# CNC stone router with two spindles

**Who needs it**
- Small stone-carving and monument shops. They carve reliefs in granite and marble, often as pairs, and load slabs with a forklift and by hand.
- Their own staff service the machine with hand tools.

**What it must do**
- Carve one piece up to 1,400 x 2,250 mm, or two equal pieces up to 700 mm wide at once. Paired blanks are seldom equally thick.
- Spindle spacing set from the program, down to 400 mm.
- Take stone up to 250 mm thick and 3,000 kg in all, spread over the table.
- Slabs are pushed on from one end, at most 500 mm above the floor.
- Rapid travel of at least 20 m/min in the plan.
- Carving error of at most 0.2 mm under cutting load.
- Hold cutters with 6 mm shanks, and cutters up to 13 mm across.

**Where it works**
- Water and abrasive slurry all day. Keep both off guides and drives.
- Slurry leaves through the customer's 50 mm hose.
- At most 3.9 m long, 2.9 m wide and 2.0 m high, hoses included.
- At most 2.3 t empty, for the forklift and the shop floor.
- Control cabinet, pumps and tanks stand apart and lie outside these limits.

**Supply and safety**
- 380 V three-phase, 9 kW in all.
- Electrical equipment to IEC 60204-1.
- Emergency stops at the loading end and on both long sides.
- Nothing may drop when the power fails.

**Business**
- 60 machines a year.
- Works cost of about EUR 15,000 without the cabinet.

# The design

## What the stone and the cutter ask

The stone weighs 30 kN. With a machine of about 2.0 t, six feet carry 49 kN, or 8 kN each on average and up to about 16 kN at the middle pair. I buy feet rated at 2,000 kg.

Two 3.2 kW spindles leave 2.6 kW of the 9 kW supply for losses and the feeds. Each gives 1.27 N m at 24,000 rpm. On a 13 mm cutter that is 1.27 / 0.0065 = 195 N at each tool.

## What moves, and what stands still

| Choice | Taken | Rejected, and why |
|---|---|---|
| Long axis | Gantry moves over a fixed table | A moving table of 2,250 mm with 2,250 mm of travel needs a 4.5 m bed; the limit is 3.9 m |
| Two spindles | Two heads, each with its own X and Z | One shared carriage fixes the spacing and cannot follow blanks of unequal thickness |
| Long feed | Rack and pinion | A 25 mm screw with a 22 mm root, 2.4 m long, fixed at one end and steadied at the other, whips near 730 rpm; 20 m/min needs 800 rpm even with a 25 mm lead |
| Bed | Welded steel tube | A casting needs a 3.5 m pattern for 60 a year; 20 mm iron walls weigh 2.3 times as much as 7.94 mm steel ones |
| Feed motors | Steppers | Servos would report lost position, but six of them and their drives work against the cost aim |

The gantry travels 2,500 mm. The spindles reach 775 mm either side of the middle and close to 350 mm.

## A low table in a wet trough

The table lies between two raised side beams, 229 mm square. Its top is 435 mm above the floor. Four acetal rollers at the front stand 2 mm higher, so a slab rolls over the edge and then slides along the table.

Eight cross members carry the table. With even load each takes 3,750 N. Spanning 1,793 mm between the side beams with free ends, one would sag about 2 mm. Two lines of stringers and pier webs cut the free span to 600 mm at most and the sag between supports to about 0.02 mm.

Solid bearers with blind threads stand on the trough floor above these members. No table screw pierces the floor. Hollow aluminium planks form the T-slots, and PVC facings protect them.

The Y rail seats lie 141 mm above the table, behind trough walls that rise 220 mm above it. Bellows cover the beam, the Y guides and racks before and behind the gantry, and the opening above each slide.

With the gantry at the front, 2,520 mm of each Y rail lies behind it. There the trough wall and the blocks' wipers alone would not keep the slurry off, so the rear has bellows too. Their 79 folds open to 79 x 36 = 2,844 mm, and the rear run needs 2,710 mm. The front bellows are alike and need 2,815 mm with the gantry at the rear. They close to 192 mm. The bed runs 220 mm past the gantry's last position, which leaves 18 mm for overrun after the two frames. The oil pump sits above the left rear bellows, and its lines to the Y guides and racks run down inside the uprights.

## Straight seats on a welded frame

Welding bends long tubes. Each X and Y rail and rack therefore lies on a welded steel pad with a shoulder. The bed is welded complete and stress relieved, and then both sides' seats are milled in one set-up. The beam gets the same treatment.

The beam is a tube 203 x 356 x 7.94 mm. Its height gives room for two rails 200 mm apart. Two heads of about 80 kg at midspan bend it by 1,570 x 1,970³ / (48 x 210,000 x 1.49 x 10⁸) = 0.01 mm. The tall slides matter more. Two aluminium bars run down each slide to its foot and make it a channel. I estimate 0.05 mm at the tool under 200 N, still to be tested.

## Force at each axis

All four rack drives use the same design of reduction box: a NEMA 34 stepper, a belt from 18 to 90 teeth and a 30-tooth pinion. One motor turn moves 30 mm, so 25 m/min needs 833 rpm. The rated 560 N asks 560 x 0.0239 / 5 = 2.7 N m of a motor that holds 8.5 N m at standstill; what it gives at speed has yet to be read from its torque curve.

- **Y:** the worst case has both heads at one end of the beam, where that side takes 78% of their load. With the gantry estimated at 325 kg without heads, 0.5 m/s² needs 144 N. Cutting adds 303 N and I allow 50 N for drag. The total is 497 N against 560 N.
- **X:** 80 N for 1 m/s², 195 N of cutting and 30 N of drag make 305 N against 560 N.
- **Z:** a 25 x 10 ball screw gives 1,600 N. Weight, cutting and acceleration need about 490 N. A 27 kg slide back-drives the screw with 265 x 0.010 / 2π = 0.42 N m, and the motor's brake holds 4 N m.

A jack screw sets each pinion's mesh to 0.05 mm of backlash. The box is not sprung, so this play remains.

## Two heads that can meet

Each hood is 241 mm wide. At 350 mm spacing, 109 mm remains between them for the bellows. The middle bellows has fewer, deeper folds and closes to 82 mm. That leaves the two buffers about 13 mm of stroke together after a 5 mm gap. A vane on the right head trips a switch on the left one before they touch.

## Pieces and processes at 60 a year

This volume pays for no press tools or castings. Flat steel parts are laser-cut and long ones are sawn; machining is kept for seats, bores and the parts of the heads and drives.

| Pieces | Material | Process and what it asks |
|---|---|---|
| Bed, uprights, beam | Mild steel S235 | Sawn tube, laser-cut plate, welded; vents in closed tubes |
| Rail and rack pads | Mild steel S235 | Sawn flat, milled after stress relief; stock left on the seat |
| Carriages, slides, supports, reduction boxes | Aluminium 6061-T6 | Milled from plate; related seats in one set-up where possible |
| Hoods and housing covers | Steel DC01 | Laser-cut, bent or rolled, welded, powder coated |
| Table planks | Aluminium 6063-T6 | Extruded; 360 wide planks use 954 m a year, enough to pay for a die; the narrow middle plank needs a second one |
| Pinion shafts | Steel 42CrMo4 | Turned, seats ground in one set-up |
| Rollers | Acetal | Turned from rod |

Rails, racks, pinions, ball screws, motors, spindles, bellows and cable chains are bought.

## Water and power to moving heads

Cables and hoses run through one chain to the gantry and one chain to each head. The chains bend at 125 mm radius. Conduits hang from hood to slide, so they follow the vertical travel. Three keyed sockets in a sealed box on the bed take the cabinet's cables. A hand pump oils the guides and racks.

## Building and reaching it later

1. Weld, stress relieve, mill and paint the bed, then level it.
2. Fit the table, Y rails and racks.
3. Set the uprights loosely on their blocks and bolt and dowel the beam to them. Run the gantry to and fro, then tighten the block screws through hand holes.
4. Fit the X rails and rack. On each side fit the Y drive, hang the carriage, then fit the Z axis and the X drive.
5. Fit the spindles, cables, hoods and bellows, and last the oil pump.

A hatch in each hood opens on the X motor and sensor plugs. Plugged holes reach the mesh screws.

## Check against the brief

| Target | Verdict |
|---|---|
| Field 1,400 x 2,250 mm | Met: 1,550 x 2,500 mm between the two heads; each alone covers 1,200 mm of the width |
| Two pieces 700 mm wide; spacing 400 mm | Met: 775 mm each; 350 mm; each head sets its own height for unequal blanks |
| Stone 250 mm thick | Met: 354 mm under the beam; a cutter standing 53 mm out rises to 301 mm |
| 3,000 kg, spread | Met by the member and foot sums above |
| Loading height 500 mm | Met: 437 mm over the rollers; their strength, and the sag of the apron tube under them, are to be worked out for the heaviest slab and tested |
| Rapid 20 m/min | Not shown yet: the gearing needs 667 rpm for it, and the motor's curve must confirm the torque there |
| Error 0.2 mm | To be tested; backlash and slide each take about 0.05 mm |
| 6 mm shanks, 13 mm cutters | Met: ER20 grips 1 to 13 mm; a 6 mm collet is fitted |
| 3.9 x 2.9 x 2.0 m | Length and width met: 3.52 m with the gantry at the rear, where its cable chain overhangs the bed, and 2.61 m. Height to be tested: about 1.75 m over the hose loops with the slides low, more with them raised by up to 264 mm; loops that pass 2.0 m must be held lower |
| 2.3 t | Met on estimate: bed 1.5 t, gantry 0.33 t and heads 0.16 t make about 2.0 t; to be weighed |
| Slurry kept off guides and drives | To be tested under spray: bellows cover the Y guides and racks before and behind the gantry over its whole travel, by the fold sums above, but their skirts hang clear of the side beams; the beam and the slides have their own |
| 50 mm drain hose | Met: 50.8 mm spigot |
| 380 V, 9 kW | To be tested at full load; the spindles give 6.4 kW at the shaft, and their losses and the feeds' draw have to be added up first |
| IEC 60204-1 | To be tested; bed, gantry, carriages and slides are earthed |
| Stops | Met: one by the loading end, and one in the back of each side housing, which travels with the gantry |
| Nothing drops | Met: brakes on both Z screws, each holding 4 N m against 0.42 N m |
| Service with hand tools | Met: screwed covers, hatches and hand holes |
| 60 a year | Met: no process needs a larger series |
| EUR 15,000 | Not costed, so the parts list must be priced before release; welded tube, steppers and one box design for four drives serve it |

Three more weak spots stay open. The trough floor has no fall, so grit must be rinsed toward the drain, past bearers that leave 121 mm at each side; a trial must show that this works, or the floor needs a fall. The steppers have no encoders, so a lost step shows only at homing; closed-loop steppers have to be priced. The unsprung pinions need their mesh reset as they wear; the interval must be found, or the boxes sprung.

design.py (build123d, millimetres) builds the pieces and their assembly, and ends with product, the parts list, where each made piece names the folder of its shop programs. Its other words: bodies: what moves as one, the first standing still; joins: how the copies of a body hold; joints: a tree, each at 0 in the pose drawn; couples: gears, screws, belts and cables; cables: drawn only; order: each copy with the way it comes from, and how far; show: about six seconds of the product at work; slings: cloth or cord fast to two bodies; carries: the load of its use; yearly: how many are made in a year; spec: the ratings, loads, sizes and flows of such a product; drives: what moves each axis; tools: tool points with their payload. Part 1 of 5:

FILE: design.py
"""Dual-spindle CNC stone router: a welded wet bed, a moving gantry and two heads, each with its own X and Z drive."""

import math
from contextlib import contextmanager

from build123d import *


RIGHT, REAR, UP = Vector(1, 0, 0), Vector(0, 1, 0), Vector(0, 0, 1)
LEFT, FRONT, DOWN = -RIGHT, -REAR, -UP
SIDES = (-1, 1)

# Stock thicknesses, and ISO metric threads with their tap drills, clearance holes and counterbores
COVER, SHEET, STRIP, PLATE, HEAVY, THICK = 1.52, 3.04, 4.76, 6.35, 12.7, 19.05
PITCH = {3: 0.5, 4: 0.7, 5: 0.8, 6: 1, 8: 1.25, 12: 1.75, 24: 3}
CORE = {3: 2.5, 4: 3.3, 5: 4.2, 6: 5, 8: 6.8, 12: 10.2, 24: 21}
CLEAR = {3: 3.4, 4: 4.5, 5: 5.5, 6: 6.6, 8: 9, 12: 13.5}
COUNTERBORE = {5: 10, 6: 11, 8: 14}
PIPE_D, PIPE_PITCH, PIPE_CORE = 13.157, 1.337, 11.8  # G1/4
LEAD_IN, VENT, CLINCH_HOLE = 0.5, 8.5, 6.4  # each tube that is welded shut has a vent; M5 clinch nuts

# Travels, and where the axes stand
Y_TRAVEL, X_REACH, HEAD_GAP, Z_TRAVEL = 2500, 775, 350, 300
GANTRY_Y = 1435  # the carriages' front face; sizes along the gantry count from here
HEAD_X = {-1: -530, 1: 200}
Z_DOWN = 36

# Bed
BED_HALF, BED_L, BED_Z = 1125, 3490, 335  # the rear end has room for the closed bellows
SIDE_TUBE = (228.6, 228.6, 7.94)  # width, height, wall
SIDE_X, SIDE_TOP, INNER_HALF = BED_HALF - SIDE_TUBE[0] / 2, BED_Z + SIDE_TUBE[1], BED_HALF - SIDE_TUBE[0]
SIDE_L, SIDE_Z = BED_L - 2 * PLATE, (BED_Z + SIDE_TOP) / 2
PIER_W, PIER_PITCH, PIER_TOP_HALF, PIER_Z = 220, 1150, 1088, 6
PIER_Y = [340 + k * PIER_PITCH for k in range(3)]
PIER_END_X, SOLE_L, SOLE_T, FOOT_X = 1056, 130, 25.4, 1092  # feet
STRINGER_TUBE, STRINGER_X = (101.6, 152.4, 4.76), 300
MEMBER_TUBE = (101.6, 50.8, 6.35)
MEMBER_Y = [320 + k * 345 for k in range(8)]  # each lies on a pier or on the stringers
APRON_TUBE, BAFFLE_TUBE, BAFFLE_Y = (152.4, 50.8, 6.35), (50.8, 38.1, 3.175), 80
DECK_Z, TROUGH_HALF, WALL_TOP = BED_Z + MEMBER_TUBE[1], INNER_HALF - SHEET, 655
FLOOR_L = (BED_L - PLATE - BAFFLE_Y) / 3  # three sheets, butt welded
FLOOR_Y = [BAFFLE_Y + (k + 0.5) * FLOOR_L for k in range(3)]
DRAIN_D, DRAIN_WALL, DRAIN_L, DRAIN_Y = 50.8, 3.175, 70, 3250
CAP_TOP, CAP_SCREW_PITCH = 710, 160  # screws
LEDGE_W, LEDGE_LEG, LEDGE_SCREW_X, LEDGE_SCREW_Y = 43, 18, 1092, (-780, -260, 260, 780)  # screws
LEDGE_Y = (BED_L / 4, 3 * BED_L / 4)

# Table; its slots take M12 T-bolts
TABLE_Y0, TABLE_L, PLANK_W, MIDDLE_W, PLANK_H, FACING_T = 260, 2650, 240, 104, 22, 5
BEARER, HOLE_CAP = (25.4, THICK), (12, 4)  # solid bars lift the table out of the slurry; caps close the holes over its screws
TABLE_Y, FLOOR_TOP = TABLE_Y0 + TABLE_L / 2, DECK_Z + SHEET
PLANK_Z = FLOOR_TOP + BEARER[1]
TABLE_TOP = PLANK_Z + PLANK_H + FACING_T
PLANK_X = [s * (MIDDLE_W / 2 + (k + 0.5) * PLANK_W) for s in SIDES for k in range(3)]
SLOT_W, SLOT_WIDE, SLOT_FLOOR, SLOT_ROOF, PLANK_WALL, CHANNEL_X = 14, 24, 5, 16, 3.5, 75
ROLLER_X = [(k - 1.5) * 375 for k in range(4)]
ROLLER_Y, ROLLER_RISE, ROLLER_D, ROLLER_L = 40, 29, 44, 56  # the rollers stand 2 over the table, the baffle 8 under it
PIN_D, PIN_HEAD, PIN_HOLE = 16, 22, 16.272  # a 41/64 drill
FORK_W, FORK_L, FORK_SCREW_Y = ROLLER_L + 2 + 2 * STRIP, 56, 17  # screws
PIN_GROOVE, PIN_GROOVE_Z = (15.2, 1.1), FORK_W + 0.3  # for a DIN 471 circlip

# Profile rails: width, height, waist, hole pitch, screw, hole, counterbore depth
RAIL = {30: (28, 26, 20.5, 80, 8, 9, 12), 25: (23, 22, 16.6, 60, 6, 7, 9)}
# Their blocks: height over the seat, gap, width, length, steel length, hole pitch, thread depth
BLOCK = {30: (45, 6, 60, 97.4, 70, 40, 10), 25: (40, 5.5, 48, 84, 58, 35, 8)}
NIPPLE, NIPPLE_L = 9, 8  # the oil nipple lies so far under the top of a block
# Bed, beam and uprights are welded complete and stress relieved at 600 C, and their seats are machined afterwards; each rail and rack lies against a shoulder
SHOULDER_W, SHOULDER_H, JOINT_T = 7, 3.175, 17

# Helical racks and pinions; the backlash is set with the jack screws
MODULE, HELIX, TOOTH_PITCH, PINION_TEETH, BACKLASH = 1.5, 19.53, 5, 30, 0.05
PINION_R = PINION_TEETH * TOOTH_PITCH / (2 * math.pi)
FLANK = math.atan(math.tan(math.radians(20)) / math.cos(math.radians(HELIX)))
RACK_W, RACK_BACK, RACK_HOLE, RACK_HOLE_PITCH, RACK_SINK = 20, 23.5, 14.5, 125, 7  # back and holes from the pitch line

# Reduction box, with z along the pinion shaft and x toward the motor
BELT_PITCH, BELT_W, BELT_TEETH, SMALL_TEETH, LARGE_TEETH = 5, 15, 110, 18, 90  # HTD 5M
SMALL_R, LARGE_R = (n * BELT_PITCH / (2 * math.pi) for n in (SMALL_TEETH, LARGE_TEETH))
BELT_CENTRES = 126.8
BOX_HALF, BOX_NOSE, BOX_WAIST, BOX_TAIL, BOX_TAIL_HALF = 80, -82, 76, 172, 62
BOX_FLOOR, BOX_H, LID_T, MOTOR_PLATE_T, CAVITY_R = 14, 46, 15, 7.94, (75, 24)
NOSE_EAR, TAIL_EAR, EAR_RIM, TAIL_TIP_HALF = (-95, 62), (190, 24), 12, 42
EAR_HOLE, EAR_CLEAR, EAR_SLOT = 10.03, 11, (5, 10)  # reamed for the pivot; the others let the pinion move 0.65 or more each way
X_EARS = [NOSE_EAR, (NOSE_EAR[0], -NOSE_EAR[1]), (TAIL_EAR[0], 0)]  # the pivot, then the two clamp screws
Y_EARS = {s: [(TAIL_EAR[0], s * TAIL_EAR[1]), *X_EARS[:2]] for s in SIDES}
LID_SCREWS = [(x, s * 68) for x in (-68, 60) for s in SIDES]
LID_DOWELS, LID_DOWEL_HOLE, LID_SINK = [(-52, 71), (-52, -71)], 4.98, 7  # reamed under size for m6 dowels
MOTOR_PLATE_SLOTS = [(x, s * 53) for x in (-30, 30) for s in SIDES]
PULLEY_Z, PULLEY_L, BELT_Z, PULLEY_BORE, GRUB_Z = 17, 28, 27, 17, 24
PINION_Z, PINION_HUB, PINION_WAY = -33, 14, 62
END_WASHER = (6.4, 20, 3)  # bore, outside, thickness; it bridges the pinion's bore and clamps the pinion against the sleeve
BEARING_6202, BEARING_6004 = (15, 35, 11, 21.4), (20, 42, 12, 27)  # bore, outside, width, inner ring; a 7004 is as a 6004
SHAFT_END, SHAFT_TOP = PINION_Z - RACK_W / 2 + 0.5, BOX_H + BEARING_6202[2]
SLEEVE_Z = PINION_Z + RACK_W / 2 + PINION_HUB
SLEEVE_L, SLEEVE_D = BOX_FLOOR - BEARING_6202[2] - SLEEVE_Z, 21
KEY_W, KEY_L, PULLEY_KEY_L, KEY_SEAT, KEY_ROOM = 5, 20, 25, 3, 2.3  # DIN 6885
SHAFT_KEYS = {"Key": (BEARING_6202[0], -24, KEY_L), "Pulley key": (PULLEY_BORE, PULLEY_Z + PULLEY_L / 2, PULLEY_KEY_L)}
LUG, LUG_SCREW_X, JACK_Z = (44, 15.875, 31.75), 14, 21

# NEMA 34 flange and shaft
MOTOR_S, MOTOR_L, MOTOR_HOLES, MOTOR_PILOT, MOTOR_FLANGE = 86, 118, 69.6, 73, 9
MOTOR_SHAFT, MOTOR_SHAFT_L, BRAKE_L = 14, 37, 45
MOTOR_SOCKET, MOTOR_PLUG_L = (16, 12, 8), 26  # M16 x 0.75: diameter, height, thread length
SWITCH_D, SWITCH_OUT, SWITCH_IN, SWITCH_GAP = 12, 23, 32, 2  # M12 x 1 inductive switches; their steel targets slide past
FLAG, X_BUFFER, Y_BUFFER = (31.75, 31.75, 12.7), (30, 25, 8), (40, 30, 8)  # buffers: diameter, height, stud

# Y guides and uprights
SPINDLE_Y = -180
Y_MIN = TABLE_Y0 - GANTRY_Y - SPINDLE_Y
Y_MAX = Y_MIN + Y_TRAVEL
UPRIGHT_IN, UPRIGHT_OUT, UPRIGHT_Y0, UPRIGHT_Y1, UPRIGHT_TOP, NOSE_SLOPE = 903, 1114, -115, 330, 808, 40
UPRIGHT_X, UPRIGHT_W = (UPRIGHT_IN + UPRIGHT_OUT) / 2, UPRIGHT_OUT - UPRIGHT_IN
Y_RAIL_X, Y_RAIL_L, Y_RAIL_Y, Y_PAD_W, Y_BLOCK_Y = 985, 2880, 1850, 38.1, (45, 270)
Y_SEAT_Z = SIDE_TOP + HEAVY
SADDLE_Z, SADDLE_T, SADDLE_OUT = Y_SEAT_Z + BLOCK[30][0], 15.88, 1045
WEB_Z0, WEB_Z1, CHEEK_Z0 = SADDLE_Z + SADDLE_T, UPRIGHT_TOP - JOINT_T, 572
Y_RACK_L, Y_RACK_Z, RACK_BAR_H, Y_PINION_Y = 2750, 631.5, 63.5, 95
Y_RACK_X, Y_RACK_Y, Y_SHAFT_Z = UPRIGHT_OUT + PINION_Z, GANTRY_Y + Y_PINION_Y + Y_MIN + Y_TRAVEL / 2, Y_RACK_Z + PINION_R
RACK_LEDGE = 6.35
Y_LUG = (Y_PINION_Y - 28, Y_SHAFT_Z + BOX_HALF + 14)
Y_SWITCH = (935, -35)
POST_W, POST_TOP, BUFFER_Z, OVERRUN = 44, 650, 634, 5  # buffer
BEAM_BOLTS = [(x, y) for x in (935, 1080) for y in (45, 307)]
BEAM_DOWELS, BEAM_DOWEL_HOLES = [(1040, 45), (1040, 307)], (9.98, 10.02)  # tight in the upright, sliding in the sole
HAND_HOLE, HAND_COVER, HAND_SCREW = 90, (140, 116), 60
WEB_HAND_Y, WEB_HAND_Z = (55, 250), 718  # beside the blocks' screws
HOUSING_OUT, HOUSING_Y0, HOUSING_Y1, HOUSING_Z0, HOUSING_Z1, HOUSING_R = 1292, -167, 235, 578, 805, 140
HOUSING_SCREWS = [(5, 760), (221, 605), (221, 765)]
TAB_W, TAB_H, TAB_Y, TAB_Z, TAB_SCREW = 40, 30, 60, (620, 685), 21

# Beam and X guides
BEAM_TUBE, BEAM_END_T = (203.2, 355.6, 7.94), 9.53
BEAM_HAND_Z, BEAM_WINDOW = 1050, (116, 260)  # the looms are laid through a hand hole over their exits and a window in each end
CARRIAGE_T = 25
X_SEAT_Y = CARRIAGE_T + BLOCK[25][0]
BEAM_Y0, BEAM_Z0, BEAM_HALF = X_SEAT_Y + HEAVY, UPRIGHT_TOP + JOINT_T, UPRIGHT_OUT - BEAM_END_T
BEAM_Y1, BEAM_Z1 = BEAM_Y0 + BEAM_TUBE[0], BEAM_Z0 + BEAM_TUBE[1]
BEAM_Y, BEAM_Z, SOLE_Y0 = (BEAM_Y0 + BEAM_Y1) / 2, (BEAM_Z0 + BEAM_Z1) / 2, 27
X_RAIL_Z, X_RAIL_L, X_PAD_W, X_BLOCK_X = (905, 1105), 1920, 31.75, 70
X_RACK_L, X_RACK_PAD_W, X_PINION_Y = 1750, 25.4, 165
X_RACK_X, X_RACK_Y, X_RACK_Z = TOOTH_PITCH / 2, X_PINION_Y + PINION_R, BEAM_Z1 + HEAVY + RACK_W / 2
BEAM_CAP_Y1, BEAM_CAP_TOP, BEAM_CAP_SCREWS = 325, 1242, (140, 280)  # screws
DRIP_HALF, DRIP_Y0, DRIP_LIP, DRIP_SCREW_Y = 900, -8, 36, 115  # screws
BEAM_SCREW_X = (-840, -420, 0, 420, 840)  # drip rail and chain tray

# Bellows
PLEAT, FABRIC, Y_SKIRT = 22, 1.2, -139  # the skirt passes 1 over the ledge strip's screws
Y_BELLOWS_Z, X_BELLOWS_Z = 708, 1240
Y_BELLOWS = [(UPRIGHT_W / 2, -118), (UPRIGHT_W / 2, 0), (-UPRIGHT_W / 2, 0), (-UPRIGHT_W / 2, -118)]  # outlines, from the top down
X_BELLOWS = [(315, -50), (315, 0), (0, 0), (0, -412)]
Y_FRAME_SCREWS, Y_FRAME_LEG = [(x, -13) for x in (-80, 80)], 18
X_FRAME_SCREWS = [(11, -360), (11, -90), (120, -11), (270, -11)]
Y_FOLDS, X_FOLDS, MIDDLE_FOLDS, Z_FOLDS = 79, 40, 33, 13  # each opens to two pleats less 8
MIDDLE_PLEAT = 24  # fewer, deeper folds between the heads leave the buffers their stroke
Z_PLEAT, Z_BELLOWS_TOP, Z_FRAME_SCREW_X = 18, 1540, 40  # screws

# Carriage and hood
HEAD_HALF, CARRIAGE_Z0, CARRIAGE_Z1 = 118.5, 838, 1417
SHELF_Z1 = X_RACK_Z - PINION_Z
SHELF_Z0, SHELF_Y1, SHELF_SCREW_X = SHELF_Z1 - THICK, 412, (-100, -25, 25, 100)
GUSSET_X, GUSSET_L, GUSSET_H, GUSSET_SCREW_Y, GUSSET_SCREW_Z = 110, 180, 160, (100, 180), (1290, 1370)
X_LUG = (75, X_PINION_Y + 150)
X_SWITCH = (92, 110)
BAR, BAR_Z, BAR_SCREW_X = 31.75, sum(X_RAIL_Z) / 2, (-100, -25, 25, 100)  # buffer bar between the rails
BAR_HALF = (HEAD_GAP - OVERRUN) / 2 - X_BUFFER[1]
VANE_W, VANE_STEP_X, VANE_SCREW_X = 20, -82, (-30, -55)
HATCH_Z, HATCH_OPENING, HATCH, HATCH_SCREWS = 1358, (176, 224), (224, 250), (202, 196)
HOOD_Y0, HOOD_Y1, HOOD_TOP, HOOD_R, HOOD_SKIRT, WINDOW_TOP = -93, 415, 1605, 105, 1218, 1487
HOOD_SCREWS, HOOD_PLAY = [(11, 1260), (11, 1400), (333, 1228)], 0.5
HOOD_IN = HEAD_HALF + HOOD_PLAY
KEY_WAY, JACK_WAY, CLAMP_WAY = 16, (X_LUG[1], SHELF_Z1 + JACK_Z), (NOSE_EAR[1], X_PINION_Y + NOSE_EAR[0])  # plugged holes for setting the X mesh
FAN_AT, FAN_S, FAN_T, FAN_HOLES, FAN_BORE, FILTER_S, FILTER_T = (297, 1462), 120, 25, 105, 114, 128, 8  # fan
GLAND_X, GLAND_Y, GLAND_D, GLAND_H = 88, 48, 32, 28  # M32 x 1.5

# Z axis and spindle
SLIDE_HALF, SLIDE_T, SLIDE_Y, SLIDE_Z0, SLIDE_Z1 = 98, 20, -70, 646, 1210
RISER = (47.625, 31.75)
RAIL_REBATE = BLOCK[25][0] + RISER[1] + SLIDE_Y
Z_RAIL_X, Z_RAIL_L, Z_RAIL_Z, Z_BLOCK_Z, RISER_END, BLOCK_SINK = 72, 570, 1125, (925, 1095), 27, 8.5
RISER_L = Z_BLOCK_Z[1] + RISER_END - SLIDE_Z0
RISER_Z, RIB_SCREW_Z = SLIDE_Z0 + RISER_L / 2, [SLIDE_Z0 + 15 + k * 50 for k in range(5)]
SCREW_Y, SCREW_D, SCREW_LEAD, SCREW_Z0, SCREW_Z1, JOURNAL_L, DRIVE_END = -25.5, 25, 10, 890, 1327, 40, (17, 25)
NUT_D, NUT_L, NUT_FLANGE, NUT_Z = 40, 85, (62, 48, 12), 1026  # ball nut 25 x 10
NUT_HOLES = [(25.5 * math.cos(math.radians(a)), 25.5 * math.sin(math.radians(a))) for a in (0, 45, 135, 180, 225, 315)]
NUT_BLOCK_HALF, NUT_BLOCK_H, NUT_BORE = 42, 60, 40.5
NUT_BLOCK_SCREWS = [(s * 32, z) for s in SIDES for z in (-12, -48)]
SUPPORT_HALF, SUPPORT_SCREW_X, SUPPORT_SINK, UPPER_H, LOWER_H = 43, 33, 13, 30, 20
SUPPORT_BORE, NIP, FLOAT, STOP_RING = 32, 0.2, 0.2, (25.6, 39, 14)
UPPER_Z, LOWER_Z, UPPER_SCREW_Z = SCREW_Z1 + 2 * BEARING_6004[2], SCREW_Z0 - BEARING_6004[2] - FLOAT + LOWER_H, (-8, -22)
Z_SWITCH_Y, Z_SWITCH_Z = SCREW_Y + NUT_FLANGE[1] / 2 + SWITCH_GAP + SWITCH_OUT, NUT_Z + NUT_FLANGE[2] / 2 + Z_TRAVEL - Z_DOWN
SWITCH_ROOM = (40, 10)  # free of metal round the switch's nose
RETAINER_HOLES, RETAINER_BORE, COUPLING = 39, 36, (44, 50)
SEAT_HALF, SEAT_T, SEAT_SCREW_X, RISER_Y = 90, 15, 58, SLIDE_Y + RISER[1] / 2
SPINDLE_D, SPINDLE_L, SPINDLE_CAP, SPINDLE_NOSE, SPINDLE_Z = 105, 235, 22, 42, 525
SPINDLE_TOP = SPINDLE_NOSE + SPINDLE_L + SPINDLE_CAP
TOOL_OUT = SPINDLE_Z - Z_DOWN - TABLE_TOP - 1
SPINDLE_PLUG, SPINDLE_PORTS = (0, -20), [(-22, 22), (22, 22)]
CLAMP_HALF, CLAMP_H, CLAMP_R, CLAMP_LUG, SLIT = 72, 70, 66, 45, 2
CLAMP_BACK = SLIDE_Y - SLIDE_T - SPINDLE_Y
PINCH_X, CLAMP_SCREW_X, CLAMP_SCREW_Z = 62, 40, (15, 55)
NOZZLE_BAR, NOZZLE_BLOCK_L, NOZZLE_AT, NOZZLE_SCREW_Y = (47.625, 22.225), 26, (85, 30, 24), 16
NOZZLE_SINK = 6
VALVE_L, BEAD, NOZZLE_BORE = 44, 14, 5
HOSE_TURNS = [0, -10, -12, -4, 4, 14, 30, 48, 66]  # lean of each bead toward the cutter
TEE_Z, HANGER_Z, HANGER_OUT, HANGER_X, HANGER_SCREW = 865, 1085, 32, 20, (14, -36)
OILER_Z, OILER_SCREW_X, OILER_PITCH = 1392, 36, 12  # oil manifold
OIL_WAY, OIL_HOLE, OIL_GROMMET, OIL_SHAFT, RACK_DRIP_X = 10, 5.5, 8, (22, 42), -86  # ways for the oil lines; the shaft's diameter and y
SENSOR_BOX, SENSOR_Y, SENSOR_SCREW_X, SENSOR_PLUG_L = (116, 22, 18), 401, 52, 30  # just inside the hatch
SENSOR_PORTS = {"left": -38, "Z": -20, "fan": 20, "right": 38}

# Points that the conduits hang through, from each head
POWER_BOW = {-1: [(-45, -15, 1728), (45, -135, 1560), (-25, -190, 1193)], 1: [(29, 5, 1687), (193, -65, 1591), (328, -155, 1285), (168, -195, 1050)]}
WATER_BOW = {-1: [(52, -15, 1694), (2, -175, 1503)], 1: [(163, 35, 1675), (293, -15, 1510), (150, -95, 1275)]}

# Cable chains, trays, connector box and stop buttons
CHAIN_H, CHAIN_R, CHAIN_LINK, CHAIN_SIDE, CHAIN_FOOT, CHAIN_SCREWS = 50, 125, 50, 8, 4, 30
CHAIN_PIVOT, Y_LINKS, X_LINKS = 135, 33, 21  # the last pivot of each end; the links between them cover half the travel and the bow
Y_CHAIN_W, Y_CHAIN_X, ARM_Y, ARM_W, ARM_SCREW = 100, -1232, 280, 60, (17, 625)
X_CHAIN_W, X_CHAIN_Y = 50, 370
Y_CHAIN_Z, X_CHAIN_Z = CHEEK_Z0 - CHAIN_H / 2, SHELF_Z0 - CHAIN_H / 2  # upper runs
Y_TRAY_Z, X_TRAY_Z = (z - 2 * CHAIN_R - CHAIN_H / 2 for z in (Y_CHAIN_Z, X_CHAIN_Z))
Y_ANCHOR, X_ANCHOR = GANTRY_Y + ARM_Y + Y_MIN + Y_TRAVEL / 2, HEAD_GAP / 2
Y_TRAY_Y0, Y_TRAY_Y1, Y_TRAY_W, TRAY_LIP, Y_TRAY_SCREW_Z = 1600, 3400, 180, 45, 380
Y_TRAY_SCREW_Y = [1660 + k * 420 for k in range(5)]
X_TRAY_HALF, X_TRAY_W, X_TRAY_SCREW_Z = 1020, 132, 880
CASE_D, CASE_L, CASE_H, CASE_Y, CASE_Z = 180, 240, 290, 1250, 350
CASE_FACE, CASE_RIM, CASE_SCREW_EDGE, GASKET_T, GASKET_SQUEEZE = (CASE_L + 2 * STRIP, CASE_H), 24, 14, 2, 0.3
CASE_SCREWS = [(i * (CASE_FACE[0] / 2 - CASE_SCREW_EDGE), k * (CASE_H / 2 - CASE_SCREW_EDGE)) for i in (-1, 0, 1) for k in (-1, 0, 1) if i or k]
SOCKET, SOCKET_CUT, SOCKET_HOLES, SOCKET_H, CODING_HOLES = (140, 43), (112, 35), (130, 32), 28, (104, 27)  # heavy-duty connector, size 24B
SOCKET_Z, SOCKET_CODE = {"left": -95, "right": 0, "gantry": 95}, {"left": (0, 1), "right": (0, 2), "gantry": (0, 3)}
LOOM_GLAND, LEAD_GLAND, GLAND_RING = (50, 55, 36), (16, 19, 20), 11.5  # thread, across flats, height
LOOM_GLAND_AT, LEAD_GLAND_AT = {"left": (-44, -45), "right": (44, -45), "gantry": (0, 40)}, (80, 30)
UNION_D, UNION_Z, UNION_Y = 14, 26, [40 + k * 30 for k in range(6)]  # in the open tray, away from the box
STOP_D, STOP_HOLE, STOP_DEPTH, HOUSING_STOP = 22, 22.3, 47, (1238, 700)  # a button in the back of each housing
STATION_Y, STATION_Z, STATION_OUT, STATION_SCREW_Z = 100, 620, 8, (465, 505)  # and one beside the loading end
STOP_BOX, STOP_BOX_H, STOP_LID_H, STOP_BOX_WALL, STOP_BOX_SCREW, STOP_LID_SCREWS = 72, 42, 20, 2.5, 22, 60
LANE, LOOM_R, LOOM_Z, LOOM_HOLE, LOOM_EXIT_X = 10.5, 45, 762, 46, 40
LOOMS = {"left": (32, 187, 950), "right": (-32, 153, 1005), "gantry": (0, 119, 1060)}  # across the chain, y, x into the beam
LOOM_WAYS = [(-x, y) for _, y, x in LOOMS.values()] + [(LOOMS["gantry"][2], LOOMS["gantry"][1])]
LOOM_Y0, LOOM_Y1, BEAM_LOOM_Z, LOOM_RISER_X, OIL_R, LEAD_R = 98, 208, X_CHAIN_Z - 2 * CHAIN_R, 66, 12, 18
PUMP_AT, PUMP_SCREW_X, Y_DRIP = (-UPRIGHT_X - 15, 772), 47, (300, 722)  # oil pump, over the left rear bellows; where its lines turn down inside the uprights
BLOCK_OIL = [(948, 162.5), (936, 152.5)]  # where the lines of the Y blocks pass the saddle
OIL_ENTRY_X = [x for x, _ in BLOCK_OIL] + [Y_RACK_X]
PUMP_OUTLETS = [(k - 3.5) * 9 for k in range(8)]
BED_EARTH, EARTH_WINDOW, GANTRY_EARTH, HEAD_EARTH_Z, SLIDE_EARTH_Z = (-15, 70), 60, (54, 771), 1268, 985


def at(x=0.0, y=0.0, z=0.0, up=UP, along=None):
    """A place with its z axis along up, and its x axis along the product's x, or y if that is taken."""
    return Location(Plane((x, y, z), x_dir=along or (REAR if abs(up.X) > 0.5 else RIGHT), z_dir=up))


def square(pitch, across=None):
    return [(i * pitch / 2, k * (across or pitch) / 2) for i in SIDES for k in SIDES]


def row(length, pitch):
    """Hole places along a rail or rack, even about its middle."""
    count = int((length - 20) // pitch) + 1
    return [(k - (count - 1) / 2) * pitch for k in range(count)]


def table_screws(width):
    """Screws of one plank, across it and along the bed: one in each bearer, in alternate channels."""
    return [(CHANNEL_X * (-1) ** k * (width == PLANK_W), y) for k, y in enumerate(MEMBER_Y)]


TABLE_SCREWS = [(x + dx, y) for x in PLANK_X for dx, y in table_screws(PLANK_W)] + table_screws(MIDDLE_W)

# Screw places of the head, which count from the middle of the carriage's face, and from the floor
SHELF_Z = (SHELF_Z0 + SHELF_Z1) / 2
X_BLOCK_SCREWS = [(s * X_BLOCK_X + dx, z + dz) for s in SIDES for z in X_RAIL_Z for dx, dz in square(BLOCK[25][5])]
Z_BLOCK_SCREWS = [(s * Z_RAIL_X + dx, z + dz) for s in SIDES for z in Z_BLOCK_Z for dx, dz in square(BLOCK[25][5])]
SUPPORT_SCREWS = [(s * SUPPORT_SCREW_X, z) for s in SIDES for z in (*(UPPER_Z + dz for dz in UPPER_SCREW_Z), LOWER_Z - LOWER_H / 2)]
CLAMP_SCREWS = [(s * CLAMP_SCREW_X, z) for s in SIDES for z in CLAMP_SCREW_Z]
FLANK_SCREWS = HOOD_SCREWS + [(y, X_BELLOWS_Z + z) for y, z in X_FRAME_SCREWS]
SHIELD_SCREW_X = 100


# Features, for use inside a builder
def rect(x0, x1, y0, y1, radius=0.0, mode=Mode.ADD):
    with Locations(((x0 + x1) / 2, (y0 + y1) / 2)):
        if radius:
            RectangleRounded(abs(x1 - x0), abs(y1 - y0), radius, mode=mode)
        else:
            Rectangle(abs(x1 - x0), abs(y1 - y0), mode=mode)


def pierce(spots, d):
    with Locations(*spots):
        Circle(d / 2, mode=Mode.SUBTRACT)


def brick(x0, x1, y0, y1, z0, z1, mode=Mode.ADD):
    with Locations(((x0 + x1) / 2, (y0 + y1) / 2, (z0 + z1) / 2)):
        Box(abs(x1 - x0), abs(y1 - y0), abs(z1 - z0), mode=mode)


def rod(d, z0, z1, mode=Mode.ADD):
    with Locations((0, 0, (z0 + z1) / 2)):
        Cylinder(d / 2, abs(z1 - z0), mode=mode)


def hexagon(across, z0, z1, mode=Mode.ADD):
    with BuildSketch(Plane.XY.offset(z0), mode=Mode.PRIVATE) as flats:
        RegularPolygon(across / 2, 6, major_radius=False)
    extrude(flats.sketch, z1 - z0, mode=mode)


def drill(spots, d, depth=None):
    with Locations(*spots):
        Hole(d / 2, depth)


def tap(spots, d, depth):
    """Blind threads, drilled three pitches deeper."""
    with Locations(*spots):
        rod(d, 0, -depth, Mode.SUBTRACT)
        rod(CORE[d], 0, -depth - 3 * PITCH[d], Mode.SUBTRACT)


def counterbore(spots, d, sink):
    with Locations(*spots):
        CounterBoreHole(CLEAR[d] / 2, COUNTERBORE[d] / 2, sink)


def seat(spot, d, depth):
    """A bore with a lead-in at its mouth."""
    with Locations(spot):
        rod(d, 0, -depth, Mode.SUBTRACT)
        Cone(d / 2, d / 2 + LEAD_IN, LEAD_IN, align=(Align.CENTER, Align.CENTER, Align.MAX), mode=Mode.SUBTRACT)


# Sections
def inset(path, by):
    """The open path moved to its left, with mitred corners."""
    normals = [UP.cross(Vector(b) - Vector(a)).normalized() for a, b in zip(path, path[1:])]
    pairs = zip([normals[0], *normals], [*normals, normals[-1]])
    return [tuple(Vector(p) + (m + n) * (by / (1 + m.dot(n))))[:2] for p, (m, n) in zip(path, pairs)]


def folded(path, t, radii=None):
    """Section of bent sheet that lies to the left of the path; the inner radius is one thickness unless given by corner."""
    other = inset(path, t)
    with BuildSketch(mode=Mode.PRIVATE) as section:
        Polygon(*path, *other[::-1], align=None)
        for k in range(1, len(path) - 1):
            turn = (Vector(path[k]) - Vector(path[k - 1])).cross(Vector(path[k + 1]) - Vector(path[k])).Z
            inner, outer = (other[k], path[k]) if turn > 0 else (path[k], other[k])
            radius = (radii or {}).get(k, t)
            fillet(section.vertices().sort_by_distance((*inner, 0))[0], radius)
            fillet(section.vertices().sort_by_distance((*outer, 0))[0], radius + t)
    return section.sketch


def tube_section(width, height, wall):
    with BuildSketch(mode=Mode.PRIVATE) as section:
        RectangleRounded(width, height, 2 * wall)
        RectangleRounded(width - 2 * wall, height - 2 * wall, wall, mode=Mode.SUBTRACT)
    return section.sketch


def plank_section(width):
    """Hollow extrusion with half a T-slot at each edge and open channels for its screws."""
    half, channels = width / 2, sorted({x for x, _ in table_screws(width)})
    stops = [-half + SLOT_WIDE / 2, *(x + s * SLOT_W / 2 for x in channels for s in SIDES), half - SLOT_WIDE / 2]
    with BuildSketch(mode=Mode.PRIVATE) as section:
        rect(-half + 0.2, half - 0.2, 0, PLANK_H)
        for x in (-half, half):
            rect(x - SLOT_WIDE / 2, x + SLOT_WIDE / 2, SLOT_FLOOR, SLOT_ROOF, mode=Mode.SUBTRACT)
        for x in (-half, *channels, half):
            rect(x - SLOT_W / 2, x + SLOT_W / 2, SLOT_FLOOR, PLANK_H, mode=Mode.SUBTRACT)
        for a, b in zip(stops[::2], stops[1::2]):
            count = math.ceil((b - a) / 50)
            step = (b - a - PLANK_WALL) / count
            for k in range(count):
                rect(a + PLANK_WALL + k * step, a + (k + 1) * step, PLANK_WALL, PLANK_H - PLANK_WALL, mode=Mode.SUBTRACT)
    return section.sketch


def belt_outline(large, small):
    """The outline round two circles of these radii, on the pinion shaft and on the motor."""
    lean = math.asin((large - small) / BELT_CENTRES)
    touch = [(x + r * math.sin(lean), r * math.cos(lean)) for x, r in ((BELT_CENTRES, small), (0, large))]
    with BuildSketch(mode=Mode.PRIVATE) as outline:
        with BuildLine():
            Line(*touch)
            mirror(about=Plane.XZ)
            for (x, y), end in zip(touch, (BELT_CENTRES + small, -large)):
                ThreePointArc((x, y), (end, 0), (x, -y))
        make_face()
    return outline.sketch


def keyseat(d, z, length=KEY_L):
    """Seat for a DIN 6885 key on the +x side of a shaft."""
    with BuildSketch(Plane.YZ.offset(d / 2 - KEY_SEAT), mode=Mode.PRIVATE) as slot:
        with Locations((0, z)):
            SlotOverall(length, KEY_W, rotation=90)
    extrude(slot.sketch, KEY_W, mode=Mode.SUBTRACT)


def keyed_bore(d, z0, z1):
    rod(d, z0, z1, Mode.SUBTRACT)
    brick(0, d / 2 + KEY_ROOM, -KEY_W / 2, KEY_W / 2, z0, z1, Mode.SUBTRACT)


# Bed
def make_side_beam(side):
    """The left one also carries the chain tray, the stop button's bracket and the bed's earth lug."""
    flank = side * SIDE_TUBE[0] / 2
    with BuildPart() as beam:
        extrude(Plane.XZ * tube_section(*SIDE_TUBE), SIDE_L / 2, both=True)
        if side < 0:
            drill([at(flank, y - BED_L / 2, Y_TRAY_SCREW_Z - SIDE_Z, LEFT) for y in Y_TRAY_SCREW_Y], 6, HEAVY)
            drill([at(flank, STATION_Y - BED_L / 2, z - SIDE_Z, LEFT) for z in STATION_SCREW_Z], 6, HEAVY)
            drill([at(flank, CASE_Y - BED_EARTH[0] - BED_L / 2, CASE_Z + BED_EARTH[1] - SIDE_Z, LEFT)], 5, HEAVY)
        drill([(side * (LEDGE_SCREW_X - SIDE_X), y + dy - BED_L / 2, SIDE_TUBE[1] / 2) for y in LEDGE_Y for dy in LEDGE_SCREW_Y], 5, HEAVY)
        drill([(side * (Y_RAIL_X - SIDE_X), Y_RAIL_Y + y - BED_L / 2, SIDE_TUBE[1] / 2) for y in row(Y_RAIL_L, RAIL[30][3])], RAIL[30][4], HEAVY)
    return beam.part


def make_left_side_beam():
    return make_side_beam(-1)


def make_right_side_beam():
    return make_side_beam(1)


def make_side_end_plate():
    with BuildPart() as plate:
        with BuildSketch():
            RectangleRounded(SIDE_TUBE[0], SIDE_TUBE[1], 2 * SIDE_TUBE[2])
            pierce(square(CAP_SCREW_PITCH), 6)
            pierce([(0, 0)], VENT)
        extrude(amount=PLATE)
    return plate.part


def make_pier_plate():
    with BuildPart() as plate:
        with BuildSketch():
            Polygon((-BED_HALF, 0), (BED_HALF, 0), (PIER_TOP_HALF, BED_Z - PIER_Z), (-PIER_TOP_HALF, BED_Z - PIER_Z), align=None)
        extrude(amount=PLATE / 2, both=True)
    return plate.part


def make_pier_web():
    with BuildPart() as web:
        with BuildSketch():
            rect(PLATE - PIER_W / 2, PIER_W / 2 - PLATE, 0, BED_Z - PIER_Z - SOLE_T)
        extrude(amount=PLATE / 2, both=True)
    return web.part


def make_pier_sole():
    with BuildPart() as sole:
        with BuildSketch():
            rect(BED_HALF - FOOT_X - SOLE_L, BED_HALF - FOOT_X - 3, PLATE - PIER_W / 2, PIER_W / 2 - PLATE)
            pierce([(0, 0)], 24)
        extrude(amount=SOLE_T)
    return sole.part


def make_stringer():
    with BuildPart() as stringer:
        extrude(Plane.XZ * tube_section(*STRINGER_TUBE), (PIER_PITCH - PIER_W) / 2, both=True)
        drill([at(0, 0, -STRINGER_TUBE[1] / 2, DOWN)], VENT, HEAVY)
    return stringer.part


def make_cross_member():
    with BuildPart() as member:
        extrude(Plane.YZ * tube_section(*MEMBER_TUBE), INNER_HALF, both=True)
        drill([at(60, 0, -MEMBER_TUBE[1] / 2, DOWN)], VENT, HEAVY)
    return member.part


def make_table_bearer():
    """Its threads are blind, so no screw pierces the trough. Every second one is turned end for end, which staggers them."""
    half = max(PLANK_X) + PLANK_W / 2
    with BuildPart() as bearer:
        brick(-half, half, -BEARER[0] / 2, BEARER[0] / 2, -BEARER[1], 0)
        tap([(x, 0, 0) for x, y in TABLE_SCREWS if y == MEMBER_Y[0]], 6, 11)
    return bearer.part


def make_apron():
    with BuildPart() as apron:
        extrude(Plane.YZ * tube_section(*APRON_TUBE), INNER_HALF, both=True)
        drill([(x, ROLLER_Y + s * FORK_SCREW_Y - APRON_TUBE[0] / 2, APRON_TUBE[1] / 2) for x in ROLLER_X for s in SIDES], 6, HEAVY)
        drill([at(0, 0, -APRON_TUBE[1] / 2, DOWN)], VENT, HEAVY)
    return apron.part


def make_baffle():
    with BuildPart() as baffle:
        extrude(Plane.YZ * tube_section(*BAFFLE_TUBE), TROUGH_HALF, both=True)
        drill([at(ROLLER_X[0], -BAFFLE_TUBE[0] / 2, 0, FRONT)], VENT, HEAVY)
    return baffle.part


def make_front_floor():
    with BuildPart() as floor:
        brick(-TROUGH_HALF, TROUGH_HALF, -FLOOR_L / 2, FLOOR_L / 2, 0, SHEET)
    return floor.part


def make_rear_floor():
    with BuildPart() as floor:
        add(make_front_floor())
        drill([(0, DRAIN_Y - FLOOR_Y[-1], 0)], DRAIN_D - 2 * DRAIN_WALL)
    return floor.part


def make_trough_wall():
    with BuildPart() as wall:
        with BuildSketch():
            rect(-BED_L / 4, BED_L / 4, 0, WALL_TOP - DECK_Z)  # two lengths a side
        extrude(amount=SHEET / 2, both=True)
    return wall.part


def make_rear_wall():
    with BuildPart() as wall:
        with BuildSketch():
            rect(-TROUGH_HALF, TROUGH_HALF, 0, SIDE_TUBE[1])
        extrude(amount=PLATE)
    return wall.part


def make_drain():
    with BuildPart() as drain:
        rod(DRAIN_D, 0, -DRAIN_L)
        Hole(DRAIN_D / 2 - DRAIN_WALL)
    return drain.part


def make_pad(length, width, edge, pitch, screw):
    """Seat of a rail or rack, whose edge lies so far from the screws. The threads run on through the tube's wall."""
    side = -edge - SHOULDER_W
    with BuildPart() as pad:
        brick(-length / 2, length / 2, side, side + width, -HEAVY, 0)
        brick(-length / 2, length / 2, side, -edge, 0, SHOULDER_H)
        drill([(x, 0, 0) for x in row(length, pitch)], screw)
    return pad.part


def make_y_rail_pad():
    return make_pad(Y_RAIL_L, Y_PAD_W, RAIL[30][0] / 2, *RAIL[30][3:5])


def make_rack_bar():
    ledge = Y_RACK_Z - RACK_BACK - SIDE_TOP
    with BuildPart() as bar:
        brick(-Y_RACK_L / 2, Y_RACK_L / 2, 0, RACK_BAR_H, -THICK, 0)
        brick(-Y_RACK_L / 2, Y_RACK_L / 2, 0, ledge, 0, RACK_LEDGE)
        drill([(x, Y_RACK_Z - RACK_HOLE - SIDE_TOP, 0) for x in row(Y_RACK_L, RACK_HOLE_PITCH)], 6)
    return bar.part


def make_stop_post():
    with BuildPart() as post:
        with BuildSketch() as outline:
            rect(-POST_W / 2, POST_W / 2, 0, POST_TOP - SIDE_TOP)
            fillet(outline.vertices().group_by(Axis.Y)[-1], 20)
            pierce([(0, BUFFER_Z - SIDE_TOP)], Y_BUFFER[2])
        extrude(amount=-THICK)
    return post.part


def make_home_flag():
    with BuildPart() as flag:
        Box(*FLAG)
    return flag.part


def make_end_cap():
    with BuildPart() as cap:
        with BuildSketch():
            rect(-SIDE_TUBE[0] / 2, SIDE_TUBE[0] / 2, BED_Z - SIDE_Z, CAP_TOP - SIDE_Z, 3)
            pierce(square(CAP_SCREW_PITCH), CLEAR[6])
            pierce([(x + UPRIGHT_X - SIDE_X, z + Y_BELLOWS_Z - SIDE_Z) for x, z in Y_FRAME_SCREWS], CLEAR[4])
        extrude(amount=SHEET / 2, both=True)
    return cap.part


def make_ledge_strip():
    """Pale edge strip on the side beam, under the bellows' skirt."""
    with BuildPart() as strip:
        extrude(Plane.XZ * folded([(COVER, COVER - LEDGE_LEG), (COVER, COVER), (COVER - LEDGE_W, COVER)], COVER), BED_L / 4 - 1, both=True)
        drill([(LEDGE_SCREW_X - BED_HALF, y, COVER) for y in LEDGE_SCREW_Y], CLEAR[5])
    return strip.part


# Table and loading rollers
def make_plank(width=PLANK_W):
    with BuildPart() as plank:
        extrude(Plane.XZ * plank_section(width), TABLE_L / 2, both=True)
        drill([(x, y - TABLE_Y, SLOT_FLOOR) for x, y in table_screws(width)], CLEAR[6])
    return plank.part


def make_middle_plank():
    return make_plank(MIDDLE_W)


def make_plank_cap(width=PLANK_W):
    """Shuts the plank's chambers and leaves its T-slots open."""
    with BuildPart() as cap:
        with BuildSketch():
            RectangleRounded(width - SLOT_WIDE, PLANK_H, 1)
        extrude(amount=COVER)
    return cap.part


def make_middle_plank_cap():
    return make_plank_cap(MIDDLE_W)


def make_facing(width=PLANK_W):
    with BuildPart() as facing:
        with BuildSketch():
            Rectangle(width - SLOT_W, TABLE_L)
            pierce([(x, y - TABLE_Y) for x, y in table_screws(width)], HOLE_CAP[0])
        extrude(amount=FACING_T)
    return facing.part


def make_middle_facing():
    return make_facing(MIDDLE_W)


def make_roller_fork():
    half, top = FORK_W / 2, ROLLER_RISE + 18
    with BuildPart() as fork:
        extrude(Plane.XZ * folded([(-half, top), (-half, 0), (half, 0), (half, top)], STRIP), FORK_L / 2, both=True)
        fillet(fork.edges().filter_by(Axis.X).group_by(Axis.Z)[-1], 22)
        drill([at(half, 0, ROLLER_RISE, RIGHT)], PIN_HOLE)
        drill([(0, s * FORK_SCREW_Y, STRIP) for s in SIDES], CLEAR[6])
    return fork.part


def make_roller():
    with BuildPart() as roller:
        Cylinder(ROLLER_D / 2, ROLLER_L)
        chamfer(roller.edges().filter_by(GeomType.CIRCLE), 2)
        Hole(PIN_HOLE / 2)
    return roller.part


def make_roller_pin():
    with BuildPart() as pin:
        rod(PIN_D, 0, FORK_W + 4.5)
        chamfer(pin.edges().sort_by(Axis.Z)[-1], 1)
        rod(PIN_HEAD, -3, 0)
        with BuildSketch(Plane.XY.offset(PIN_GROOVE_Z)):
            Circle(PIN_D)
            pierce([(0, 0)], PIN_GROOVE[0])
        extrude(amount=PIN_GROOVE[1], mode=Mode.SUBTRACT)
    return pin.part


# Uprights
def nose_path():
    """Outside of the upright's front plate: plumb, then sloping back to the top plate."""
    run = -UPRIGHT_Y0 - PLATE * math.sin(math.radians(NOSE_SLOPE))
    knee = CAP_TOP - WEB_Z0
    return [(UPRIGHT_Y0 + run, knee + run * math.tan(math.radians(NOSE_SLOPE))), (UPRIGHT_Y0, knee), (UPRIGHT_Y0, 0)]


def upright_outline(bottom):
    peak, knee, _ = inset(nose_path(), PLATE)
    top, rear = WEB_Z1 - WEB_Z0, UPRIGHT_Y1 - PLATE
    with BuildSketch(mode=Mode.PRIVATE) as outline:
        Polygon((knee[0], bottom - WEB_Z0), (rear, bottom - WEB_Z0), (rear, top), (0, top), peak, knee, align=None)
        fillet(outline.vertices().sort_by_distance((*knee, 0))[0], 10)
    return outline.sketch


def make_saddle():
    with BuildPart() as saddle:
        with BuildSketch():
            rect(UPRIGHT_IN - Y_RAIL_X, SADDLE_OUT - Y_RAIL_X, UPRIGHT_Y0, UPRIGHT_Y1)
            pierce([(x, y + dy) for y in Y_BLOCK_Y for x, dy in square(BLOCK[30][5])], CLEAR[8])
            pierce([(Y_SWITCH[0] - Y_RAIL_X, Y_SWITCH[1])], SWITCH_D)
            pierce([(x - Y_RAIL_X, y) for x, y in BLOCK_OIL], OIL_WAY)
        extrude(amount=SADDLE_T / 2, both=True)
    return saddle.part


def make_upright_web():
    with BuildPart() as web:
        extrude(upright_outline(WEB_Z0), HEAVY / 2, both=True)
        drill([(y, WEB_HAND_Z - WEB_Z0, 0) for y in WEB_HAND_Y], HAND_HOLE)
        drill([(y + s * HAND_SCREW, WEB_HAND_Z - WEB_Z0, 0) for y in WEB_HAND_Y for s in SIDES], 5)
    return web.part


def make_hand_hole_cover():
    with BuildPart() as cover:
        with BuildSketch():
            RectangleRounded(*HAND_COVER, 20)
            pierce([(s * HAND_SCREW, 0) for s in SIDES], CLEAR[5])
        extrude(amount=SHEET)
    return cover.part


def make_upright_cheek():
    """Outer wall of the upright, which carries the reduction box, the housing and, on the left, the chain arm."""
    with BuildPart() as cheek:
        with BuildSketch():
            add(upright_outline(CHEEK_Z0))
            with Locations((0, -WEB_Z0)):
                rect(LOOM_Y0, LOOM_Y1, LOOM_Z - 20, UPRIGHT_TOP, 8, Mode.SUBTRACT)
                pierce([(Y_PINION_Y, Y_SHAFT_Z)], PINION_WAY)
                pierce([(Y_PINION_Y - x, Y_SHAFT_Z + z) for x, z in Y_EARS[-1]], 8)
                pierce([(Y_LUG[0] + s * LUG_SCREW_X, Y_LUG[1]) for s in SIDES], 6)
                pierce([(ARM_Y + s * ARM_SCREW[0], ARM_SCREW[1]) for s in SIDES], 6)
                pierce([*HOUSING_SCREWS, GANTRY_EARTH], 5)
        extrude(amount=HEAVY / 2, both=True)
    return cheek.part


def make_upright_nose():
    with BuildPart() as nose:
        extrude(Plane.YZ * folded(nose_path(), PLATE, {1: 10}), UPRIGHT_W / 2, both=True)
        drill([at(x, UPRIGHT_Y0, Y_BELLOWS_Z + z - WEB_Z0, FRONT) for x, z in Y_FRAME_SCREWS], 5, HEAVY)
    return nose.part


def make_upright_back(side):
    """The left one also carries the oil pump."""
    with BuildPart() as back:
        with BuildSketch():
            rect(-UPRIGHT_W / 2, UPRIGHT_W / 2, 0, WEB_Z1 - WEB_Z0)
            pierce([(side * (x - UPRIGHT_X), Y_DRIP[1] - WEB_Z0) for x in OIL_ENTRY_X], OIL_GROMMET)
            pierce([(x, Y_BELLOWS_Z + z - WEB_Z0) for x, z in Y_FRAME_SCREWS], 5)
            if side < 0:
                pierce([(PUMP_AT[0] + UPRIGHT_X + s * PUMP_SCREW_X, PUMP_AT[1] - WEB_Z0) for s in SIDES], 6)
        extrude(amount=PLATE)
    return back.part


def make_left_upright_back():
    return make_upright_back(-1)


def make_right_upright_back():
    return make_upright_back(1)


def make_beam_joint_plate(front, bolt_hole, dowel_hole):
    with BuildPart() as plate:
        with BuildSketch():
            with Locations((-UPRIGHT_X, 0)):
                rect(UPRIGHT_IN, UPRIGHT_OUT, front, UPRIGHT_Y1)
                rect(UPRIGHT_IN + 20, UPRIGHT_OUT - 20, LOOM_Y0 - 6, LOOM_Y1 + 6, 10, Mode.SUBTRACT)
                pierce(BEAM_BOLTS, bolt_hole)
                pierce(BEAM_DOWELS, dowel_hole)
        extrude(amount=JOINT_T / 2, both=True)
    return plate.part


def make_upright_top():
    with BuildPart() as top:
        add(make_beam_joint_plate(0, 12, BEAM_DOWEL_HOLES[0]))
        drill([(Y_RAIL_X - UPRIGHT_X + x, y + dy, 0) for y in Y_BLOCK_Y for x, dy in square(BLOCK[30][5])], 19)  # ways to the blocks' screws
    return top.part


def housing_outline(less):
    with BuildSketch(mode=Mode.PRIVATE) as outline:
        rect(HOUSING_Y0 + less, HOUSING_Y1 - less, 0, HOUSING_Z1 - HOUSING_Z0 - less)
        fillet(outline.vertices().group_by(Axis.Y)[-1].sort_by(Axis.X)[0], HOUSING_R - less)
    return outline.sketch


def housing_tabs():
    """Where the back plate's tabs meet the inside of the housing, and which way they face."""
    return [((HOUSING_Y0 + COVER, TAB_Z[0] - HOUSING_Z0), 180), ((TAB_Y, HOUSING_Z1 - HOUSING_Z0 - COVER), 90), ((HOUSING_Y1 - COVER, TAB_Z[1] - HOUSING_Z0), 0)]


def make_right_housing_back():
    root = 4 * SHEET
    with BuildPart() as back:
        with BuildSketch():
            add(housing_outline(COVER + 0.5))
            with Locations((0, -HOUSING_Z0)):
                rect(UPRIGHT_Y0 + 4, LOOM_Y1 + 4, 0, Y_SHAFT_Z + BOX_HALF + 4, 6, Mode.SUBTRACT)
                rect(Y_LUG[0] - 28, LOOM_Y1 + 4, 0, LOOM_Z + 21, 6, Mode.SUBTRACT)
                pierce(HOUSING_SCREWS, CLEAR[5])
            with Locations(*[Location(spot, turn) for spot, turn in housing_tabs()]):
                rect(-root, 5, -TAB_W / 2 - 4, TAB_W / 2 + 4, mode=Mode.SUBTRACT)  # bend reliefs
        extrude(amount=SHEET)
        for spot, turn in housing_tabs():
            place = Location(spot, turn)
            extrude(place * (Plane.XZ * folded([(-root, 0), (0, 0), (0, TAB_H)], SHEET)), TAB_W / 2, both=True)
            drill([place * at(0, 0, TAB_SCREW, RIGHT)], CLINCH_HOLE, 5)
    return back.part


def make_left_housing_back():
    with BuildPart() as back:
        add(make_right_housing_back())
        mirror(about=Plane.YZ, mode=Mode.REPLACE)
    return back.part


def make_right_housing_wrap():
    top = HOUSING_Z1 - HOUSING_Z0
    path = [(HOUSING_Y1, 0), (HOUSING_Y1, top), (HOUSING_Y0, top), (HOUSING_Y0, 0)]
    with BuildPart() as wrap:
        extrude(folded(path, COVER, {2: HOUSING_R - COVER}), HOUSING_OUT - UPRIGHT_OUT - COVER, dir=UP)
        drill([Location(spot, turn) * at(0, 0, TAB_SCREW, RIGHT) for spot, turn in housing_tabs()], 6.5, 5)
        drill([at(HOUSING_Y1, HOUSING_STOP[1] - HOUSING_Z0, HOUSING_STOP[0] - UPRIGHT_OUT, RIGHT)], STOP_HOLE, 5)
    return wrap.part


def make_left_housing_wrap():
    with BuildPart() as wrap:
        add(make_right_housing_wrap())
        mirror(about=Plane.YZ, mode=Mode.REPLACE)
    return wrap.part


def make_housing_side():
    with BuildPart() as side:
        with BuildSketch() as outline:
            add(housing_outline(0))
            fillet(outline.vertices().group_by(Axis.X)[-1].sort_by(Axis.Y)[-1], 2 * COVER)
        extrude(amount=COVER / 2, both=True)
    return side.part

# Beam
def make_beam():
    low, back = -BEAM_TUBE[1] / 2, BEAM_TUBE[0] / 2
    with BuildPart() as beam:
        extrude(Plane.YZ * tube_section(*BEAM_TUBE), BEAM_HALF, both=True)
        drill([at(x, y - BEAM_Y, low, DOWN) for x, y in LOOM_WAYS], LOOM_HOLE, HEAVY)
        drill([at(s * LOOM_EXIT_X, back, BEAM_LOOM_Z - BEAM_Z, REAR) for s in SIDES], LOOM_HOLE, HEAVY)
        drill([at(x, DRIP_SCREW_Y - BEAM_Y, low, DOWN) for x in BEAM_SCREW_X], 5, HEAVY)
        drill([at(x, back, X_TRAY_SCREW_Z - BEAM_Z, REAR) for x in BEAM_SCREW_X], 6, HEAVY)
        drill([at(x, -back, z - BEAM_Z, FRONT) for z in X_RAIL_Z for x in row(X_RAIL_L, RAIL[25][3])], RAIL[25][4], HEAVY)
        drill([(X_RACK_X + x, X_RACK_Y + RACK_HOLE - BEAM_Y, -low) for x in row(X_RACK_L, RACK_HOLE_PITCH)], 6, HEAVY)
        drill([at(0, back, BEAM_HAND_Z - BEAM_Z, REAR)], HAND_HOLE, HEAVY)
        drill([at(s * HAND_SCREW, back, BEAM_HAND_Z - BEAM_Z, REAR) for s in SIDES], 5, HEAVY)
    return beam.part


def make_beam_sole():
    return make_beam_joint_plate(SOLE_Y0, CLEAR[12], BEAM_DOWEL_HOLES[1])


def make_beam_end_plate():
    with BuildPart() as plate:
        with BuildSketch():
            RectangleRounded(BEAM_TUBE[0], BEAM_TUBE[1], 2 * BEAM_TUBE[2])
            pierce(square(*BEAM_CAP_SCREWS), 6)
            RectangleRounded(*BEAM_WINDOW, 30, mode=Mode.SUBTRACT)
        extrude(amount=BEAM_END_T)
    return plate.part


def make_x_rail_pad():
    return make_pad(X_RAIL_L, X_PAD_W, RAIL[25][0] / 2, *RAIL[25][3:5])


def make_x_rack_pad():
    return make_pad(X_RACK_L, X_RACK_PAD_W, RACK_BACK - RACK_HOLE, RACK_HOLE_PITCH, 6)


def make_beam_stop():
    with BuildPart() as stop:
        brick(-THICK / 2, THICK / 2, CARRIAGE_T + 2 - BEAM_Y0, 0, -BAR, BAR)
    return stop.part


def make_beam_cap():
    with BuildPart() as cap:
        with BuildSketch():
            with Locations((-BEAM_Y, -BEAM_Z)):
                rect(-2, BEAM_CAP_Y1, UPRIGHT_TOP, BEAM_CAP_TOP, 3)
                pierce([(y, X_BELLOWS_Z + z) for y, z in X_FRAME_SCREWS], CLEAR[4])
            pierce(square(*BEAM_CAP_SCREWS), CLEAR[6])
        extrude(amount=SHEET / 2, both=True)
    return cap.part


def make_drip_rail():
    """White angle that closes the beam's bellows from below and sheds the spray."""
    path = [(DRIP_SCREW_Y + 14, 0), (DRIP_Y0, 0), (DRIP_Y0, -DRIP_LIP)]
    with BuildPart() as rail:
        extrude(Plane.YZ * folded(path, COVER), DRIP_HALF, both=True)
        drill([(x, DRIP_SCREW_Y, 0) for x in BEAM_SCREW_X], CLEAR[5], 5)
    return rail.part


def make_bellows_frame(path, screws, face=0):
    """Countersunk on the given face, or tapped for screws that come through a cap."""
    with BuildPart() as frame:
        with BuildSketch():
            Polygon(*path, *inset(path, PLEAT)[::-1], align=None)
        extrude(amount=STRIP / 2, both=True)
        if face:
            with Locations(*[at(x, y, face * STRIP / 2, UP * face) for x, y in screws]):
                CounterSinkHole(CLEAR[5] / 2, 5.6, counter_sink_angle=90)
        else:
            drill([(x, y, 0) for x, y in screws], 4)
    return frame.part


def make_end_cap_frame():
    return make_bellows_frame(Y_BELLOWS, Y_FRAME_SCREWS)


def make_beam_cap_frame():
    return make_bellows_frame(X_BELLOWS, X_FRAME_SCREWS)


def make_y_bellows_frame():
    """Its legs are narrower than the pleats, so that it runs clear of the rack on either side of the bed."""
    inside = UPRIGHT_W / 2 - Y_FRAME_LEG
    with BuildPart() as frame:
        add(make_bellows_frame(Y_BELLOWS, Y_FRAME_SCREWS, 1))
        brick(-inside, inside, Y_SKIRT, -PLEAT, -STRIP, STRIP, Mode.SUBTRACT)
    return frame.part


def make_left_bellows_frame():
    return make_bellows_frame(X_BELLOWS, X_FRAME_SCREWS, 1)


def make_right_bellows_frame():
    return make_bellows_frame(X_BELLOWS, X_FRAME_SCREWS, -1)


# Chain trays, connector box and stop bracket
def make_x_tray():
    path = [(0, X_TRAY_SCREW_Z - X_TRAY_Z - 14), (0, 0), (X_TRAY_W - SHEET, 0), (X_TRAY_W - SHEET, TRAY_LIP)]
    with BuildPart() as tray:
        extrude(Plane.YZ * folded(path[::-1], SHEET), X_TRAY_HALF, both=True)
        drill([at(x, 0, X_TRAY_SCREW_Z - X_TRAY_Z, REAR) for x in BEAM_SCREW_X], CLEAR[6], 5)
        drill([(s * X_ANCHOR + x, X_CHAIN_Y - BEAM_Y1 + y, 0) for s in SIDES for x, y in square(CHAIN_SCREWS)], CLINCH_HOLE, 5)
    return tray.part


def make_y_tray():
    path = [(-Y_TRAY_W, TRAY_LIP), (-Y_TRAY_W, -SHEET), (0, -SHEET), (0, Y_TRAY_SCREW_Z - Y_TRAY_Z + 16)]
    with BuildPart() as tray:
        extrude(Plane.XZ * folded(path, SHEET), Y_TRAY_Y1 - Y_TRAY_Y0, dir=REAR)
        drill([at(0, y - Y_TRAY_Y0, Y_TRAY_SCREW_Z - Y_TRAY_Z, LEFT) for y in Y_TRAY_SCREW_Y], CLEAR[6], 5)
        drill([(Y_CHAIN_X + BED_HALF + x, Y_ANCHOR - Y_TRAY_Y0 + y, 0) for x, y in square(CHAIN_SCREWS)], CLINCH_HOLE, 5)
        drill([at(-Y_TRAY_W, y, UNION_Z, LEFT) for y in UNION_Y], UNION_D + 0.5, 5)
    return tray.part


def make_chain_arm():
    reach = Y_CHAIN_X + UPRIGHT_OUT
    with BuildPart() as arm:
        extrude(Plane.XZ * folded([(reach - 50, 0), (0, 0), (0, ARM_SCREW[1] - CHEEK_Z0 + 16)], PLATE, {1: 10}), ARM_W / 2, both=True)
        drill([at(0, s * ARM_SCREW[0], ARM_SCREW[1] - CHEEK_Z0, LEFT) for s in SIDES], CLEAR[6], HEAVY)
        drill([(reach + x, y, 0) for x, y in square(CHAIN_SCREWS)], 5, HEAVY)
    return arm.part


def make_connector_box():
    """Floor, back and roof. It is welded to the side beam, also round the window in which the earth lug lies on the beam itself."""
    half = CASE_H / 2
    with BuildPart() as box:
        extrude(Plane.YZ * folded([(-half, CASE_D), (-half, 0), (half, 0), (half, CASE_D)], SHEET), CASE_L / 2, both=True)
        drill([(0, BED_EARTH[1], 0)], EARTH_WINDOW)
        drill([at(LEAD_GLAND_AT[0], -half, LEAD_GLAND_AT[1], FRONT)], LEAD_GLAND[0] + 0.4, 5)
    return box.part
